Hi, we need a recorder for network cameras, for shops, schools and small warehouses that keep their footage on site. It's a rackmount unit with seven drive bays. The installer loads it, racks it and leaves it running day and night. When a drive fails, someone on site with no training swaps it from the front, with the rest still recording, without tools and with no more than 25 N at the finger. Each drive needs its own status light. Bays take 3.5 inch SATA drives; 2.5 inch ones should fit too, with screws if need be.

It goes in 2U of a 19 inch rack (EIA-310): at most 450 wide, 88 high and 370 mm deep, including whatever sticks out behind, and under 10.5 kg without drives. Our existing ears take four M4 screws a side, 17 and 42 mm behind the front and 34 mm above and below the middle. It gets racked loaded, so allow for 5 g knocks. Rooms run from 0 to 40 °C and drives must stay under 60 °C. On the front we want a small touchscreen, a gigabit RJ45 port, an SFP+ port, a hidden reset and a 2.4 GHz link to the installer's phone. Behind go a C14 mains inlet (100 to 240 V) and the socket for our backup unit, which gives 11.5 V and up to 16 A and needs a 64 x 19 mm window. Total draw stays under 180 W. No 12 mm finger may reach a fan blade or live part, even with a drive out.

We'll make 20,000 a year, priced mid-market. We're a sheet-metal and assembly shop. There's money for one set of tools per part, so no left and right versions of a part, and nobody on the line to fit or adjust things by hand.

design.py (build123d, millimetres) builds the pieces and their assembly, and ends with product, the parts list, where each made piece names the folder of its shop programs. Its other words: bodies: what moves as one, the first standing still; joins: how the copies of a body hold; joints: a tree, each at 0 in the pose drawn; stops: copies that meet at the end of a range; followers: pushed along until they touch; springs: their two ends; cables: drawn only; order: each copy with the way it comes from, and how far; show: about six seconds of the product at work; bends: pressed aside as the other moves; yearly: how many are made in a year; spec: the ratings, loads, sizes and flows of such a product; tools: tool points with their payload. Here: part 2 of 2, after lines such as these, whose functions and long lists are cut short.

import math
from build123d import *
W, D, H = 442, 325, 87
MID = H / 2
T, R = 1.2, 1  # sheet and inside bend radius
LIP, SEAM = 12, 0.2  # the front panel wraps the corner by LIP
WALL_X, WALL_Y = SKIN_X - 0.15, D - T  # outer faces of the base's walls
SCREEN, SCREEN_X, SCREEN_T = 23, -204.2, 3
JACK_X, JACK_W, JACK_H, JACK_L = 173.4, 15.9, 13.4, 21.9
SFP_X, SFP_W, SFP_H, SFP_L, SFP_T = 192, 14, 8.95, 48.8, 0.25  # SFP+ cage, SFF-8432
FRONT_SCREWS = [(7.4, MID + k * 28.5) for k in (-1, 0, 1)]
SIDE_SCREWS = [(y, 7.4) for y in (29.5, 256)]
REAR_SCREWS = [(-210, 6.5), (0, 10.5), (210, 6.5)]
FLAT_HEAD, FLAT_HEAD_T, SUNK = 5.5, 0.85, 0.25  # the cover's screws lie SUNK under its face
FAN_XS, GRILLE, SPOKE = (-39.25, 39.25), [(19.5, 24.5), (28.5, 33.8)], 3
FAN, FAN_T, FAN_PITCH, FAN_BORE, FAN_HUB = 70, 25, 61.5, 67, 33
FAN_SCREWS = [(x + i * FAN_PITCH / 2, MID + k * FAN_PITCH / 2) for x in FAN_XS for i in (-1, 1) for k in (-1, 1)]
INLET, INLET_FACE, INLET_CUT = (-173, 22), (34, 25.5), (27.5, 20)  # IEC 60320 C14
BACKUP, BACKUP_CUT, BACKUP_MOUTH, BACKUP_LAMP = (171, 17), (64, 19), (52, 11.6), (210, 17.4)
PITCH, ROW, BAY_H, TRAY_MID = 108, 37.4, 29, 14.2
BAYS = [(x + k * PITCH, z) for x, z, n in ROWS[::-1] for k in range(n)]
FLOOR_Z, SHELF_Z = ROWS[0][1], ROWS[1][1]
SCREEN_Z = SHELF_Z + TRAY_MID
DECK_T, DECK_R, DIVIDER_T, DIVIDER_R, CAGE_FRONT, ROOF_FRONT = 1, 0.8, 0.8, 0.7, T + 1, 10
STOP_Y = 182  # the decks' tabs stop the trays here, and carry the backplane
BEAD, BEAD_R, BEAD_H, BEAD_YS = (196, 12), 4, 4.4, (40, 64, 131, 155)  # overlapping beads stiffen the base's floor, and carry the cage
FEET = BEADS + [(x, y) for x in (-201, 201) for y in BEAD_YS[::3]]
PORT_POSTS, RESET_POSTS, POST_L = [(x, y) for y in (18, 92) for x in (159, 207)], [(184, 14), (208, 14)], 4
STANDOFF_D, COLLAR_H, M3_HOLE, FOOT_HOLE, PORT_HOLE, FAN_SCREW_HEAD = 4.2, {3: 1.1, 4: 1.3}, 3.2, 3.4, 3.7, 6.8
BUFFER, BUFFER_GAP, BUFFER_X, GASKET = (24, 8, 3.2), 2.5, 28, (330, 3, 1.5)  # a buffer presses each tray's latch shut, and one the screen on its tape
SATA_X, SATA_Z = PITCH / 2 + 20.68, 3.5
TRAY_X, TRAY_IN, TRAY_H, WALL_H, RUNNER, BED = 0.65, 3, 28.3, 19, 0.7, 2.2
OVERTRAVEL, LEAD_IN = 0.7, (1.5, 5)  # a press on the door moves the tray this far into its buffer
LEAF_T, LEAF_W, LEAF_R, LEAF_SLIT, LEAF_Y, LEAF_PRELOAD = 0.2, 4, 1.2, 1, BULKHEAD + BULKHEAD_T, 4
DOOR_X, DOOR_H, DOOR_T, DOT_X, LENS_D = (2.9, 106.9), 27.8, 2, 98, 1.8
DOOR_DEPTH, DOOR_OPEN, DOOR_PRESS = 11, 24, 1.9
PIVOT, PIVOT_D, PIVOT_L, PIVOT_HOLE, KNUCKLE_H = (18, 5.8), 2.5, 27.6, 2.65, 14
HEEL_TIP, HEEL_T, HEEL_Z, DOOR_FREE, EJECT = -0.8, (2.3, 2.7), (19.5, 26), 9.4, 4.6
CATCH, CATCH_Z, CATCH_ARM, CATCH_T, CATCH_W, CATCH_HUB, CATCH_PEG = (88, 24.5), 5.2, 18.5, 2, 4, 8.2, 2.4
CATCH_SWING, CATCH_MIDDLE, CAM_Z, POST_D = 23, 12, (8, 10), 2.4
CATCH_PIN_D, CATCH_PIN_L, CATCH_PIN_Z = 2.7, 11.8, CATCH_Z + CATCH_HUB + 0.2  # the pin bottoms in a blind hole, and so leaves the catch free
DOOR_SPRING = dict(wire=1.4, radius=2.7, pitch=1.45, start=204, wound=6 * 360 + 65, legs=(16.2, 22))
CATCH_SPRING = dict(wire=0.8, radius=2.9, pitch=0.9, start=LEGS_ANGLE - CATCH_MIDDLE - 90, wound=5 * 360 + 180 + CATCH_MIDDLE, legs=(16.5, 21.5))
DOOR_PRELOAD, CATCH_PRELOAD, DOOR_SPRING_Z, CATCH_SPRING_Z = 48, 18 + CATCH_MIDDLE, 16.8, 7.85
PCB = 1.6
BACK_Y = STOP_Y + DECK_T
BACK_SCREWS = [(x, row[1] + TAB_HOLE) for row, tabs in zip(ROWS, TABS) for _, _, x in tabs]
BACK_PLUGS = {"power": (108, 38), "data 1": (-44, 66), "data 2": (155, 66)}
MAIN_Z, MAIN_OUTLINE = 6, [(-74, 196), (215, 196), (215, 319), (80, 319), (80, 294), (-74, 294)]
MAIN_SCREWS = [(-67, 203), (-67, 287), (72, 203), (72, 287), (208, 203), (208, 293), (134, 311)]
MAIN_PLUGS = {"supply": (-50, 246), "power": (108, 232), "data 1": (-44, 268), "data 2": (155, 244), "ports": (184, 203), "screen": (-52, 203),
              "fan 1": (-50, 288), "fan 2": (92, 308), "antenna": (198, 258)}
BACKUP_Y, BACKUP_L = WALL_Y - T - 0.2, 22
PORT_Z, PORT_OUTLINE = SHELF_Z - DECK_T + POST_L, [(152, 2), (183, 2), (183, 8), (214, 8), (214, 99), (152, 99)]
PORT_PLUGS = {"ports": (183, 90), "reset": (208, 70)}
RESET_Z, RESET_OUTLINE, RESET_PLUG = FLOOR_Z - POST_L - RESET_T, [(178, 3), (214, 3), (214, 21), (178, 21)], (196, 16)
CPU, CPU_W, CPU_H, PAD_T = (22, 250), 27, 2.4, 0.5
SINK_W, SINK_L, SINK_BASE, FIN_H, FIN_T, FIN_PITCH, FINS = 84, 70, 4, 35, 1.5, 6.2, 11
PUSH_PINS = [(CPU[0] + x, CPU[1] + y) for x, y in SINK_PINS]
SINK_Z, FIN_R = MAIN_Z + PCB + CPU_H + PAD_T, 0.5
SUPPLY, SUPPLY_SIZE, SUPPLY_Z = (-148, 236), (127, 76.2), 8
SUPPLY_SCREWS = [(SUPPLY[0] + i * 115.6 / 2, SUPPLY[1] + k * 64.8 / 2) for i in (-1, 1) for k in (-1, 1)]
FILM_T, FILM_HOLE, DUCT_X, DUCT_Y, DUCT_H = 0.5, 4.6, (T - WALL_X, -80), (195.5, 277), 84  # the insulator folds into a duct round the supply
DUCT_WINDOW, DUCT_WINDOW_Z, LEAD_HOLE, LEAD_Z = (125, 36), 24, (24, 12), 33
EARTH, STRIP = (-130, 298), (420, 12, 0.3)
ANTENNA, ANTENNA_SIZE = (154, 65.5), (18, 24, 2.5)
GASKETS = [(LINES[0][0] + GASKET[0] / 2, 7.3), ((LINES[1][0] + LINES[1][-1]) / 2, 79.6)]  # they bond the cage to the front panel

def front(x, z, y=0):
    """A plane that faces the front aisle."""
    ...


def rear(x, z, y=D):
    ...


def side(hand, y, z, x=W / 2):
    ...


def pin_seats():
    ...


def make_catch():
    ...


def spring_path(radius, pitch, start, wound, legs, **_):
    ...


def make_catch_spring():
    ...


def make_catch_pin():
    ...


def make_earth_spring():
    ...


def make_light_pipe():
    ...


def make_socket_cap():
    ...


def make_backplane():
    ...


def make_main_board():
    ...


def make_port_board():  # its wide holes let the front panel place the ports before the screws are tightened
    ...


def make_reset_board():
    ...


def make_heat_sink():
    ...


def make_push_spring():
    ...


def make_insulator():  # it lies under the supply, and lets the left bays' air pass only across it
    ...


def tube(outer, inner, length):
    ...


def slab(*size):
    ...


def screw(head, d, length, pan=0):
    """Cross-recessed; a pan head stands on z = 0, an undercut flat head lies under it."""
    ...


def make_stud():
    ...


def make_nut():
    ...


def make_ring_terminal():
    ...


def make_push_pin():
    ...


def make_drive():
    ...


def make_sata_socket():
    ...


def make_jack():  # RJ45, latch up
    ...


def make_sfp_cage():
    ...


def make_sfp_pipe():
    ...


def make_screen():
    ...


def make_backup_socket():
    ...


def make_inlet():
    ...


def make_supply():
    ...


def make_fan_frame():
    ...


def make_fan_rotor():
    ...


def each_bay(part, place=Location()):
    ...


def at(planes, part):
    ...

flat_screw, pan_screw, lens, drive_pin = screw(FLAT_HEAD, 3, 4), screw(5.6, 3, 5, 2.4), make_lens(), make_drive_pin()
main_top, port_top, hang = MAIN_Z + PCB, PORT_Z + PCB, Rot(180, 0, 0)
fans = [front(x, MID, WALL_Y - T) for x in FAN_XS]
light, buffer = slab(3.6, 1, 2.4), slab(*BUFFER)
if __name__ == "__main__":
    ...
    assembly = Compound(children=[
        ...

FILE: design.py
        *each_bay(make_catch(), Pos(*CATCH, CATCH_Z)),  # Catch
        *each_bay(make_catch_spring(), Pos(*CATCH, CATCH_SPRING_Z)),  # Catch spring
        *each_bay(make_catch_pin(), Pos(*CATCH, CATCH_PIN_Z)),  # Catch pin
        *[Pos(x, 0, z) * Location(p) * drive_pin for x, z in BAYS for p in pin_seats()],  # Drive pin

        *each_bay(make_earth_spring(), Location(rear(PITCH / 2, BED, LEAF_Y))),  # Earth spring
        *each_bay(make_light_pipe(), Pos(0, 0, TRAY_MID)),  # Light pipe
        *each_bay(lens, Location(front(DOT_X, TRAY_MID, DOOR_T))),  # Lens
        Location(rear(*BACKUP_LAMP, WALL_Y)) * lens,  # Backup lens-1
        *each_bay(make_drive(), Pos(PITCH / 2, 0, BED)),  # Drive
        Location(front(0, 0, BACK_Y + PCB)) * make_backplane(),  # Backplane-1
        *each_bay(make_sata_socket(), Location(front(SATA_X, BED + SATA_Z, BACK_Y))),  # SATA socket
        Pos(0, 0, MAIN_Z) * make_main_board(),  # Main board-1
        Pos(*CPU, main_top) * slab(CPU_W, CPU_W, CPU_H),  # Processor-1
        Pos(*CPU, main_top + CPU_H) * slab(CPU_W - 2, CPU_W - 2, PAD_T),  # Thermal pad-1
        Pos(*CPU, SINK_Z) * make_heat_sink(),  # Heat sink-1
        *at([(x, y, MAIN_Z) for x, y in PUSH_PINS], make_push_pin()),  # Push pin
        *at([(x, y, SINK_Z + SINK_BASE) for x, y in PUSH_PINS], make_push_spring()),  # Sink spring
        Pos(BACKUP[0], BACKUP_Y, main_top) * make_backup_socket(),  # Backup socket-1
        Location(rear(*BACKUP, BACKUP_Y)) * make_socket_cap(),  # Socket cap-1
        Pos(0, 0, PORT_Z) * make_port_board(),  # Port board-1
        Pos(JACK_X, 0, port_top) * make_jack(),  # Network jack-1
        Pos(JACK_X + 5.6, 0.5, port_top + 10) * light,  # Link light-1
        Pos(JACK_X - 5.6, 0.5, port_top + 10) * light,  # Speed light-1
        Pos(SFP_X, 0, port_top) * make_sfp_cage(),  # SFP cage-1
        Pos(SFP_X, 0, port_top) * make_sfp_pipe(),  # SFP light pipe-1
        Pos(0, 0, RESET_Z) * make_reset_board(),  # Reset board-1
        Location(front(SCREEN_X, SCREEN_Z, T)) * make_screen(),  # Screen-1
        Location(rear(*ANTENNA, T)) * slab(*ANTENNA_SIZE),  # Antenna-1
        *at([rear(x, z, T) for x, z in GASKETS], slab(*GASKET)),  # Gasket
        *at([(0, LIP, T), (0, LIP, H - T - STRIP[2])], slab(*STRIP)),  # Contact strip
        Location() * make_insulator(),  # Insulator-1
        Pos(*SUPPLY, SUPPLY_Z) * make_supply(),  # Power supply-1
        Location(rear(*INLET, WALL_Y)) * make_inlet(),  # Mains inlet-1
        Pos(*EARTH) * make_stud(),  # Earth stud-1
        Pos(*EARTH, T) * tube(8, 4.3, 0.5),  # Toothed washer-1
        Pos(*EARTH, T + 0.5) * make_ring_terminal(),  # Earth terminal-1
        Pos(*EARTH, T + 1.3) * make_nut(),  # Earth nut-1
        *at(fans, make_fan_frame()),  # Fan frame
        *at(fans, make_fan_rotor()),  # Fan rotor
        *at([rear(x, z, WALL_Y) for x, z in FAN_SCREWS], screw(FAN_SCREW_HEAD, 5, 12)),  # Fan screw
        *at(MAIN_SCREWS, tube(STANDOFF_D, 3, MAIN_Z)),  # Board standoff
        *at(SUPPLY_SCREWS, tube(STANDOFF_D, 3, SUPPLY_Z)),  # Supply standoff
        *at([Pos(x, y, FLOOR_Z) * hang for x, y in FEET], tube(STANDOFF_D, 3, FLOOR_Z - T - BEAD_H)),  # Cage foot
        *at([Pos(x, y, SHELF_Z - DECK_T) for x, y in PORT_POSTS] + [Pos(x, y, FLOOR_Z) * hang for x, y in RESET_POSTS], tube(STANDOFF_D, 3, POST_L)),  # Short standoff
        *at([(x, y, main_top) for x, y in MAIN_SCREWS] + [(x, y, SUPPLY_Z + PCB) for x, y in SUPPLY_SCREWS], pan_screw),  # Board screw
        *at([(x, y, port_top) for x, y in PORT_POSTS] + [Pos(x, y, RESET_Z) * hang for x, y in RESET_POSTS], pan_screw),  # Board screw
        *at([Pos(x, y, BEAD_H) * hang for x, y in FEET], pan_screw),  # Cage screw
        *at([rear(x, z, BACK_Y + PCB) for x, z in BACK_SCREWS], screw(5.6, 3, 4, 2.4)),  # Backplane screw

        *at([side(hand, y, z) for hand in (-1, 1) for y, z in FRONT_SCREWS], flat_screw),  # Panel screw
        *at([side(hand, y, z, W / 2 - SUNK) for hand in (-1, 1) for y, z in SIDE_SCREWS] + [rear(x, z, D - SUNK) for x, z in REAR_SCREWS], flat_screw),  # Cover screw
    ])


def made(folder, material, finish, **more):
    return {"folder": folder, "material": material, "finish": finish, **more}


def bought(name, finish, material, grams, **more):
    return {"bought": name, "finish": finish, "material": material, "grams": grams, **more}


def copies(name, first, last):
    return [f"{name}-{n}" for n in range(first, last + 1)]


def put(names, way=(0, 0, 1), travel=100):
    return {"put": names, "from": way, "travel": travel}


def thread(d, pitch, length):
    return [{"male": True, "d": d, "pitch": pitch, "from": [0, 0, -FLAT_HEAD_T], "to": [0, 0, -length]}]


def cable(d, colour, *points, ways=None):
    ways = ways or [(Vector(b) - Vector(a)).normalized() for a, b in zip(points[:1] + points[:-1], points[1:] + points[-1:])]
    return {"d": d, "finish": f"{colour} plastic", "through": [["case", place, way] for place, way in zip(points, ways)]}


def main_plug(name, height, dx=0, dy=0):
    return MAIN_PLUGS[name][0] + dx, MAIN_PLUGS[name][1] + dy, MAIN_Z + PCB + height


def back_plug(name, height, dx=0, dz=0):
    return BACK_PLUGS[name][0] + dx, BACK_Y + PCB + height, BACK_PLUGS[name][1] + dz


def data_lead(name):
    """Straight through both plugs, with one bend of four diameters between them."""
    (x, y), z, radius = MAIN_PLUGS[name], BACK_PLUGS[name][1], 24
    return cable(6, "black", main_plug(name, 14), (x, y, z - radius), (x, y - radius, z), back_plug(name, 14), ways=(ABOVE, ABOVE, FORE, FORE))


STEEL, SILVER, SPRING = "galvanised steel DX51D", "#cfd0d2 paint", "stainless spring steel 301"
FAN_NAME, JACK_NAME, SFP_NAME = "fan 70 x 25 12 V 8 W 55 CFM 160 Pa", "shielded RJ45 jack with EMI tabs, magnetics and two lights", "SFP+ cage with EMI fingers, socket and light pipe"
FLAT_SCREW = bought("undercut flat head screw M3 x 4, cross recess", "nickel", "steel", 0.3, threads=thread(3, 0.5, 4))
FOAM_BUFFER = bought("self-adhesive microcellular urethane pad 24 x 8 x 3.2, 25 N at 22%", "black rubber", "foam", 0.3)
RIGHT, LEFT, BACK, FORE, ABOVE, BELOW = (1, 0, 0), (-1, 0, 0), (0, 1, 0), (0, -1, 0), (0, 0, 1), (0, 0, -1)

bodies, joins, joints, stops, followers, springs, bends, tray_steps = {"case": []}, [], [], [], [], [], [], []
for n, (x, z) in enumerate(BAYS, 1):
    tray, door, catch, pins = f"Tray-{n}", f"Door-{n}", f"Catch-{n}", copies("Drive pin", 3 * n - 2, 3 * n)
    sides, floor = (copies("Upper divider", n, n + 1), "Shelf-1") if n <= 3 else (copies("Divider", n - 3, n - 2), "Deck-1")
    pivot_at, catch_at = Vector(x + PIVOT[0], PIVOT[1], z + DOOR_SPRING_Z), Vector(x + CATCH[0], CATCH[1], z + CATCH_SPRING_Z)
    bodies[f"tray {n}"] = [tray, *pins, *[f"{name}-{n}" for name in ("Door pivot", "Door spring", "Catch spring", "Catch pin", "Earth spring", "Light pipe", "Drive")]]
    bodies[f"door {n}"], bodies[f"catch {n}"] = [door, f"Lens-{n}"], [catch]
    joins += [[part, tray, "press"] for part in (*pins, f"Door pivot-{n}", f"Catch pin-{n}")]
    joins += [[f"Light pipe-{n}", tray, "glue"], [f"Lens-{n}", door, "glue"], [f"SATA socket-{n}", "Backplane-1", "solder"]]
    joins += [[f"Drive-{n}", pin, "snap"] for pin in pins] + [[f"Earth spring-{n}", tray, "snap"], [f"Buffer-{n}", floor, "glue"]]
    joints += [
        {"name": f"tray {n}", "type": "slide", "on": "case", "moves": f"tray {n}", "at": [x + PITCH / 2, 0, z], "axis": FORE, "range": [-OVERTRAVEL, STOP_Y + 3],
         "comes_out": True, "after": {f"door {n}": DOOR_OPEN}, "holds_by": [door, sides[0]]},
        {"name": f"door {n}", "type": "hinge", "on": f"tray {n}", "moves": f"door {n}", "at": pivot_at, "axis": BELOW, "range": [-DOOR_PRESS, DOOR_OPEN],
         "after": {f"catch {n}": CATCH_SWING}, "holds_by": [catch, door]},  # no hand moves the catch: its spring and the heart do
        {"name": f"catch {n}", "type": "hinge", "on": f"tray {n}", "moves": f"catch {n}", "at": catch_at, "axis": ABOVE, "range": [-CATCH_SWING, CATCH_SWING],
         "after": {f"door {n}": DOOR_OPEN}}]
    stops += [{"joint": f"tray {n}", "at": -OVERTRAVEL, "between": [tray, floor]}]
    stops += [{"joint": f"door {n}", "at": a, "between": [door, tray]} for a in (-DOOR_PRESS, DOOR_OPEN)]
    stops += [{"joint": f"catch {n}", "at": a, "between": [catch, tray]} for a in (-CATCH_SWING, CATCH_SWING)]
    followers += [{"joint": f"tray {n}", "between": [door, sides[0]], "pushed": True}]  # the heel levers the tray home, and out again
    door_legs, catch_legs = spring_path(**DOOR_SPRING)[1:], spring_path(**CATCH_SPRING)[1:]
    # The catch spring's first leg bears on the catch's post short of its tip, and past CATCH_MIDDLE the legs change over
    springs += [{"copy": f"Door spring-{n}", "from": [f"tray {n}", pivot_at + door_legs[0]], "to": [f"door {n}", pivot_at + door_legs[1]]},
                {"copy": f"Catch spring-{n}", "from": [f"catch {n}", catch_at + catch_legs[0]], "to": [f"tray {n}", catch_at + catch_legs[1]]}]
    bends += [[f"Earth spring-{n}", wall] for wall in sides]
    tray_steps += [
        {"group": f"door {n}", "steps": [{"put": [door]}, put([f"Lens-{n}"], BACK, 20)]},
        {"group": f"tray {n}", "steps": [
            {"put": [tray]}, {"put": [f"Light pipe-{n}"], "path": [[2.6, 0, 0], [0, 0, 30]]}, put([catch]),
            {"put": [f"@door {n}"], "path": [[2.8, 0, 0], [0.8, 0.8, 0], [2.8, 0, 0], [0, -35, 0]]},  # the heart is threaded round the peg
            {"put": [f"Door spring-{n}"], "path": [[0, 9.3, 0], [0, 0, 30]]}, put([f"Door pivot-{n}"]), put([f"Catch spring-{n}"]), put([f"Catch pin-{n}"]),
            put([f"Earth spring-{n}"]), put(pins[:2], LEFT, 20), put(pins[2:], RIGHT, 20), put([f"Drive-{n}"])]},
        put([f"@tray {n}"], FORE, 200)]  # it goes in with its door open, and the door is shut afterwards
for n, x in enumerate(FAN_XS, 1):
    bodies[f"fan {n}"] = [f"Fan rotor-{n}"]
    joints += [{"name": f"fan {n}", "type": "hinge", "on": "case", "moves": f"fan {n}", "at": [x, WALL_Y, MID], "axis": BACK}]

tag_y, terminal_z = WALL_Y - 24, SUPPLY_Z + 12
cables = [  # IEC 60320 C14, from outside with earth on top: neutral is the right pin, and live, which goes to the supply's fuse, the left
    cable(2.6, "blue", (INLET[0] - 7, tag_y, INLET[1] - 2), (-184, 290, 22), (-204, 266, 28), (SUPPLY[0] - 56, SUPPLY[1] + 18, terminal_z)),
    cable(2.6, "brown", (INLET[0] + 7, tag_y, INLET[1] - 2), (-169, 288, 18), (-194, 266, 26), (-200, 250, 30), (SUPPLY[0] - 56, SUPPLY[1] + 10, terminal_z)),
    cable(3, "#9bbf30", (INLET[0], tag_y, INLET[1] + 2), (-172, 292, 30), (-159, 290, 24), (-156, 297, 7), (EARTH[0] - 17, EARTH[1], T + 2.5)),
    data_lead("data 1"), data_lead("data 2"),
    cable(3, "white", main_plug("ports", 1, dy=-4), (184, 192, 20), (184, 191, 70), (184, 183, 79), (184, 160, 72), (184, 108, 56),
          (PORT_PLUGS["ports"][0], PORT_PLUGS["ports"][1] + 4, PORT_Z + PCB + 1)),
    cable(1.2, "black", (PORT_PLUGS["reset"][0] + 3, PORT_PLUGS["reset"][1], PORT_Z + PCB + 1.5), (216, 62, 55), (217.4, 51, 54), (217.4, 48, 44), (217.4, 48, 12),
          (215.5, 45, 3.5), (214, 29, 3), (200, 25, 3), (RESET_PLUG[0], RESET_PLUG[1] + 3, RESET_Z - 1.5)),
    cable(1.1, "grey", (ANTENNA[0], T + ANTENNA_SIZE[2], ANTENNA[1] + 8), (160, 30, 79), (206, 180, 80), (206, 246, 30), main_plug("antenna", 2.4, 6, 5))]
for hand, colour in ((-1, "red"), (1, "black")):
    cables += [
        cable(4, colour, (SUPPLY[0] + 56, SUPPLY[1] + 10 + 7 * hand, terminal_z), (DUCT_X[1], SUPPLY[1] + 10 + 5 * hand, LEAD_Z), (-60, SUPPLY[1] + 10 + 3 * hand, 36),
              main_plug("supply", 12, dy=2.75 * hand)),
        cable(4, colour, main_plug("power", 12, 2.1 * hand, 2.75 * hand), main_plug("power", 28 - 3 * hand, 2.1 * hand, -10), back_plug("power", 12, 2.1 * hand, -2.75 * hand)),
        cable(1.3, colour, (FAN_XS[0] - 28 - hand, WALL_Y - T - FAN_T, 19 + hand), (-62, 291 - hand, 25), main_plug("fan 1", 8, -2.5 - 1.3 * hand)),
        cable(1.3, colour, (FAN_XS[1] + FAN / 2, WALL_Y - T - FAN_T + 2, 20 - hand), (84, 305, 26 - hand), main_plug("fan 2", 8, -2.5 - 1.3 * hand)),
        cable(1.6, colour, (SCREEN_X + hand, T + SCREEN_T, 74), (SCREEN_X + hand, 30, 75), (-200 + hand, 170, 79), (-185, 189 - hand, 79), (-160, 191 - hand, 78),
              (-74, 191 - hand, 76), (-58 + hand, 200, 36), main_plug("screen", 6, hand - 2))]

product = {
    "name": "Seven-bay 2U network video recorder",
    "yearly": 20000,
    "pieces": {
        "Base": made("base", STEEL, "zinc steel"),
        "Cover": made("cover", STEEL, SILVER),
        "Front panel": made("front_panel", "steel DC01", SILVER),
        "Deck": made("deck", STEEL, "zinc steel"),
        "Shelf": made("shelf", STEEL, "zinc steel"),
        "Cage roof": made("roof", STEEL, "zinc steel"),
        "Divider": made("divider", STEEL, "zinc steel", set=True),
        "Upper divider": made("upper_divider", STEEL, "zinc steel", set=True),
        "Tray": made("tray", "PC-ABS V0", "black plastic"),
        "Door": made("door", "PC-ABS V0", SILVER),
        "Door pivot": made("door_pivot", "bolt steel 23MnB4", "zinc steel"),
        "Door spring": made("door_spring", SPRING, "stainless steel"),
        "Catch": made("catch", "acetal (POM)", "white plastic"),
        "Catch spring": made("catch_spring", SPRING, "stainless steel"),
        "Catch pin": made("catch_pin", "cold-heading steel C10C", "zinc steel"),
        "Drive pin": made("drive_pin", "cold-heading steel C10C", "zinc steel"),
        "Earth spring": made("earth_spring", SPRING, "stainless steel", flexible=True),
        "Light pipe": made("light_pipe", "acrylic", "clear"),
        "Lens": made("lens", "PC", "white plastic"),
        "Backup lens": made("lens", "PC", "#6f9be0 plastic"),
        "Backplane": made("backplane", "FR4", "green"),
        "Main board": made("main_board", "FR4", "green"),
        "Port board": made("port_board", "FR4", "green"),
        "Reset board": made("reset_board", "FR4", "green"),
        "Heat sink": made("heat_sink", "aluminium 6063-T6", "black anodised aluminium"),
        "Sink spring": made("sink_spring", "stainless steel 304", "stainless steel"),
        "Socket cap": made("socket_cap", "silicone", "#38383a rubber"),
        "Insulator": made("insulator", "PC V0", "black plastic"),
        "Buffer": FOAM_BUFFER,
        "Screen buffer": FOAM_BUFFER,
        "Gasket": bought("self-adhesive conductive fabric-over-foam EMI gasket 330 x 3 x 1.5", "grey rubber", "foam", 0.6),
        "Drive": bought("3.5 inch SATA hard drive 9 W", "aluminium", "aluminium", 650, prop=True),
        "SATA socket": bought("SATA 22-way vertical backplane socket with guide posts", "black plastic", "LCP V0", 3),
        "Processor": bought("storage processor BGA-676 27 x 27, 12 W", "nickel", "silicon", 5),
        "Thermal pad": bought("thermal pad 25 x 25 x 0.5, 6 W/mK", "grey rubber", "silicone", 1),
        "Push pin": bought("heat sink push pin 3 x 19", "black plastic", "PA6", 0.3, flexible=True),
        "Backup socket": bought("24-way DC power socket, right angle, 4.2 pitch, 20 A", "black plastic", "PA6 V0", 16),
        "Network jack": bought(JACK_NAME, "nickel", "brass", 5, inside="black plastic"),
        "Link light": bought(JACK_NAME, "#8cf060 plastic", "PC", 0.05),
        "Speed light": bought(JACK_NAME, "grey plastic", "PC", 0.05),
        "SFP cage": bought(SFP_NAME, "nickel", "nickel silver", 6, inside="black plastic"),
        "SFP light pipe": bought(SFP_NAME, "white plastic", "PC", 0.4),
        "Screen": bought("1.3 inch LCD touchscreen module 3.3 V 0.2 W, with foam tape", "#171a2c plastic", "glass", 5),
        "Antenna": bought("self-adhesive 2.4 GHz on-metal PIFA antenna with coaxial lead", "black plastic", "polyimide", 1),
        "Contact strip": bought("self-adhesive EMI finger strip 420 x 12", "tin", "beryllium copper", 8, flexible=True),
        "Power supply": bought("open frame power supply 100-240 V to 12 V 200 W, 5 x 3 inch, with fuse", "dark grey plastic", "FR4", 450),
        "Mains inlet": bought("IEC appliance inlet C14, 10 A, snap-in, 1.2 mm panel", "black plastic", "PA6 V0", 11),
        "Earth stud": {"bought": "STUD M4x10"},
        "Toothed washer": bought("toothed lock washer DIN 6798 A M4", "zinc steel", "spring steel", 0.1),
        "Earth terminal": bought("crimp ring terminal M4, 1.5 mm2", "tin", "copper", 0.8),
        "Earth nut": {"bought": "ISO4032 M4"},
        "Fan frame": bought(FAN_NAME, "black plastic", "PBT-GF30 V0", 45),
        "Fan rotor": bought(FAN_NAME, "black plastic", "PBT-GF30 V0", 35),
        "Fan screw": bought("self-tapping flat head fan screw 5 x 12", "nickel", "steel", 1.5, threads=thread(5, -1.6, 12)),
        "Board standoff": {"bought": "STANDOFF M3x6"},
        "Supply standoff": {"bought": "STANDOFF M3x8"},
        "Cage foot": {"bought": "STANDOFF M3x5"},
        "Short standoff": {"bought": "STANDOFF M3x4"},
        "Board screw": {"bought": "ISO7045 M3x5"},
        "Cage screw": {"bought": "ISO7045 M3x5"},  # the drives shake these and the backplane's, so both carry a locking patch
        "Backplane screw": {"bought": "ISO7045 M3x4"},
        "Panel screw": FLAT_SCREW,
        "Cover screw": FLAT_SCREW},
    "bodies": bodies,
    "joins": joins + [
        *[[part, "Base-1", "press"] for part in copies("Board standoff", 1, 7) + copies("Supply standoff", 1, 4) + ["Earth stud-1"]],
        *[[part, "Deck-1", "press"] for part in copies("Cage foot", 1, 10) + copies("Short standoff", 5, 6)],
        *[[part, "Shelf-1", "press"] for part in copies("Short standoff", 1, 4)],
        *[[part, sheet, "stake"] for part in copies("Divider", 1, 5) for sheet in ("Deck-1", "Shelf-1")],
        *[[part, sheet, "stake"] for part in copies("Upper divider", 1, 4) for sheet in ("Shelf-1", "Cage roof-1")],
        ["Processor-1", "Main board-1", "solder"], ["Backup socket-1", "Main board-1", "solder"], ["Thermal pad-1", "Heat sink-1", "glue"],
        *[[part, "Main board-1", "snap"] for part in copies("Push pin", 1, 4)],
        ["Network jack-1", "Port board-1", "solder"], ["SFP cage-1", "Port board-1", "solder"],
        ["SFP light pipe-1", "SFP cage-1", "glue"],
        ["Screen-1", "Front panel-1", "glue"], ["Antenna-1", "Front panel-1", "glue"], ["Insulator-1", "Base-1", "glue"],  # by double-sided tape
        ["Gasket-1", "Front panel-1", "glue"], ["Gasket-2", "Front panel-1", "glue"], ["Screen buffer-1", "Shelf-1", "glue"],
        ["Contact strip-1", "Base-1", "glue"], ["Contact strip-2", "Cover-1", "glue"],
        ["Mains inlet-1", "Base-1", "snap"], ["Socket cap-1", "Backup socket-1", "press"], ["Backup lens-1", "Cover-1", "glue"]],
    "joints": joints,
    "stops": stops,
    "followers": followers,
    "springs": springs,
    "bends": bends,
    "cables": cables,
    "order": [
        {"put": ["Base-1"]},
        put(copies("Board standoff", 1, 7) + copies("Supply standoff", 1, 4) + ["Earth stud-1"], BELOW, 15), put(["Contact strip-1"]),
        {"group": "backplane", "steps": [{"put": ["Backplane-1"]}, put(copies("SATA socket", 1, 7), FORE, 20)]},
        {"group": "ports", "steps": [{"put": ["Port board-1"]}, put(["Network jack-1", "Link light-1", "Speed light-1"]), put(["SFP cage-1", "SFP light pipe-1"])]},
        {"group": "floor", "steps": [{"put": ["Deck-1"]}, put(copies("Cage foot", 1, 10) + copies("Short standoff", 5, 6))]},
        {"group": "cage", "steps": [  # both rows of dividers are staked to the shelf while it lies open, then the floor and the roof
            {"put": ["Shelf-1"]}, put(copies("Short standoff", 1, 4), BELOW, 15), put(copies("Divider", 1, 5), BELOW), put(copies("Upper divider", 1, 4)),
            put(["@floor"], BELOW), put(["Cage roof-1"]), put(copies("Buffer", 1, 7) + ["Screen buffer-1"], FORE, 200),
            put(["@backplane"], BACK, 30), put(copies("Backplane screw", 1, 16), BACK, 20),
            put(["Reset board-1"], BELOW, 20), put(copies("Board screw", 16, 17), BELOW, 20)]},
        {"group": "main board", "steps": [
            {"put": ["Main board-1"]}, put(["Processor-1", "Backup socket-1"]), put(["Thermal pad-1"]), put(["Heat sink-1"]), put(copies("Sink spring", 1, 4)),
            put(copies("Push pin", 1, 4))]},
        put(["@main board"]), put(["Insulator-1"]), put(["Power supply-1"]), put(copies("Board screw", 1, 11)),
        put(["@cage"]), put(copies("Cage screw", 1, 10), BELOW, 15),
        put(["Toothed washer-1"]), put(["Earth terminal-1"]), put(["Earth nut-1"]), put(["Mains inlet-1"], BACK, 40),
        put(["Fan frame-1", "Fan rotor-1"]), put(["Fan frame-2", "Fan rotor-2"]), put(copies("Fan screw", 1, 8), BACK, 20),
        {"group": "front", "steps": [{"put": ["Front panel-1"]}, put(["Screen-1", "Antenna-1", "Gasket-1", "Gasket-2"], BACK, 30)]},
        put(["@front"], FORE, 40), put(copies("Panel screw", 1, 3), LEFT, 15), put(copies("Panel screw", 4, 6), RIGHT, 15),
        {"put": ["@ports"], "path": [[0, 14, 0], [0, 0, 100]]}, put(copies("Board screw", 12, 15)),
        {"group": "cover", "steps": [{"put": ["Cover-1"]}, put(["Backup lens-1"], FORE, 20), put(["Contact strip-2"], BELOW)]},
        {"put": ["@cover"], "path": [[0, 10, 0], [0, 0, 100]]},
        put(copies("Cover screw", 1, 2), LEFT, 15), put(copies("Cover screw", 3, 4), RIGHT, 15), put(copies("Cover screw", 5, 7), BACK, 15),
        put(["Socket cap-1"], BACK, 20), *tray_steps],
    "show": [
        {"light": True, "move": {"fan 1": 720, "fan 2": 720}, "seconds": 0.6, "steady": True},
        *[{"move": {f"{name} 6": to for name, to in move.items()}, "seconds": seconds} for move, seconds in (
            (dict(door=-DOOR_PRESS, tray=-OVERTRAVEL), 0.4), (dict(catch=CATCH_SWING), 0.1), (dict(door=DOOR_FREE, tray=0), 0.3),
            (dict(door=DOOR_OPEN, tray=EJECT), 0.5), (dict(catch=CATCH_MIDDLE), 0.1), (dict(tray=140), 1.4), (dict(tray=EJECT), 1.4), (dict(catch=-CATCH_SWING), 0.1),
            (dict(door=-DOOR_PRESS, tray=-OVERTRAVEL), 0.7), (dict(catch=-10), 0.1), (dict(door=-0.4, tray=-0.15), 0.1), (dict(catch=0), 0.1), (dict(door=0, tray=0), 0.1))]],
    "spec": {
        "size": [W, D, H], "grams": 9200, "volts": 230, "watts": 160,
        "mates": [["Tray-6", "drive 3.5 bay"], ["Network jack-1", "RJ45 jack"], ["SFP cage-1", "SFP cage"], ["Mains inlet-1", "C14"]],
        "swap": {"pull": FORE, "grip": "Door-6", "release": "door 6", "tools": False},
        "air": {"in": FORE, "watts": 160, "rise": 15}},
}
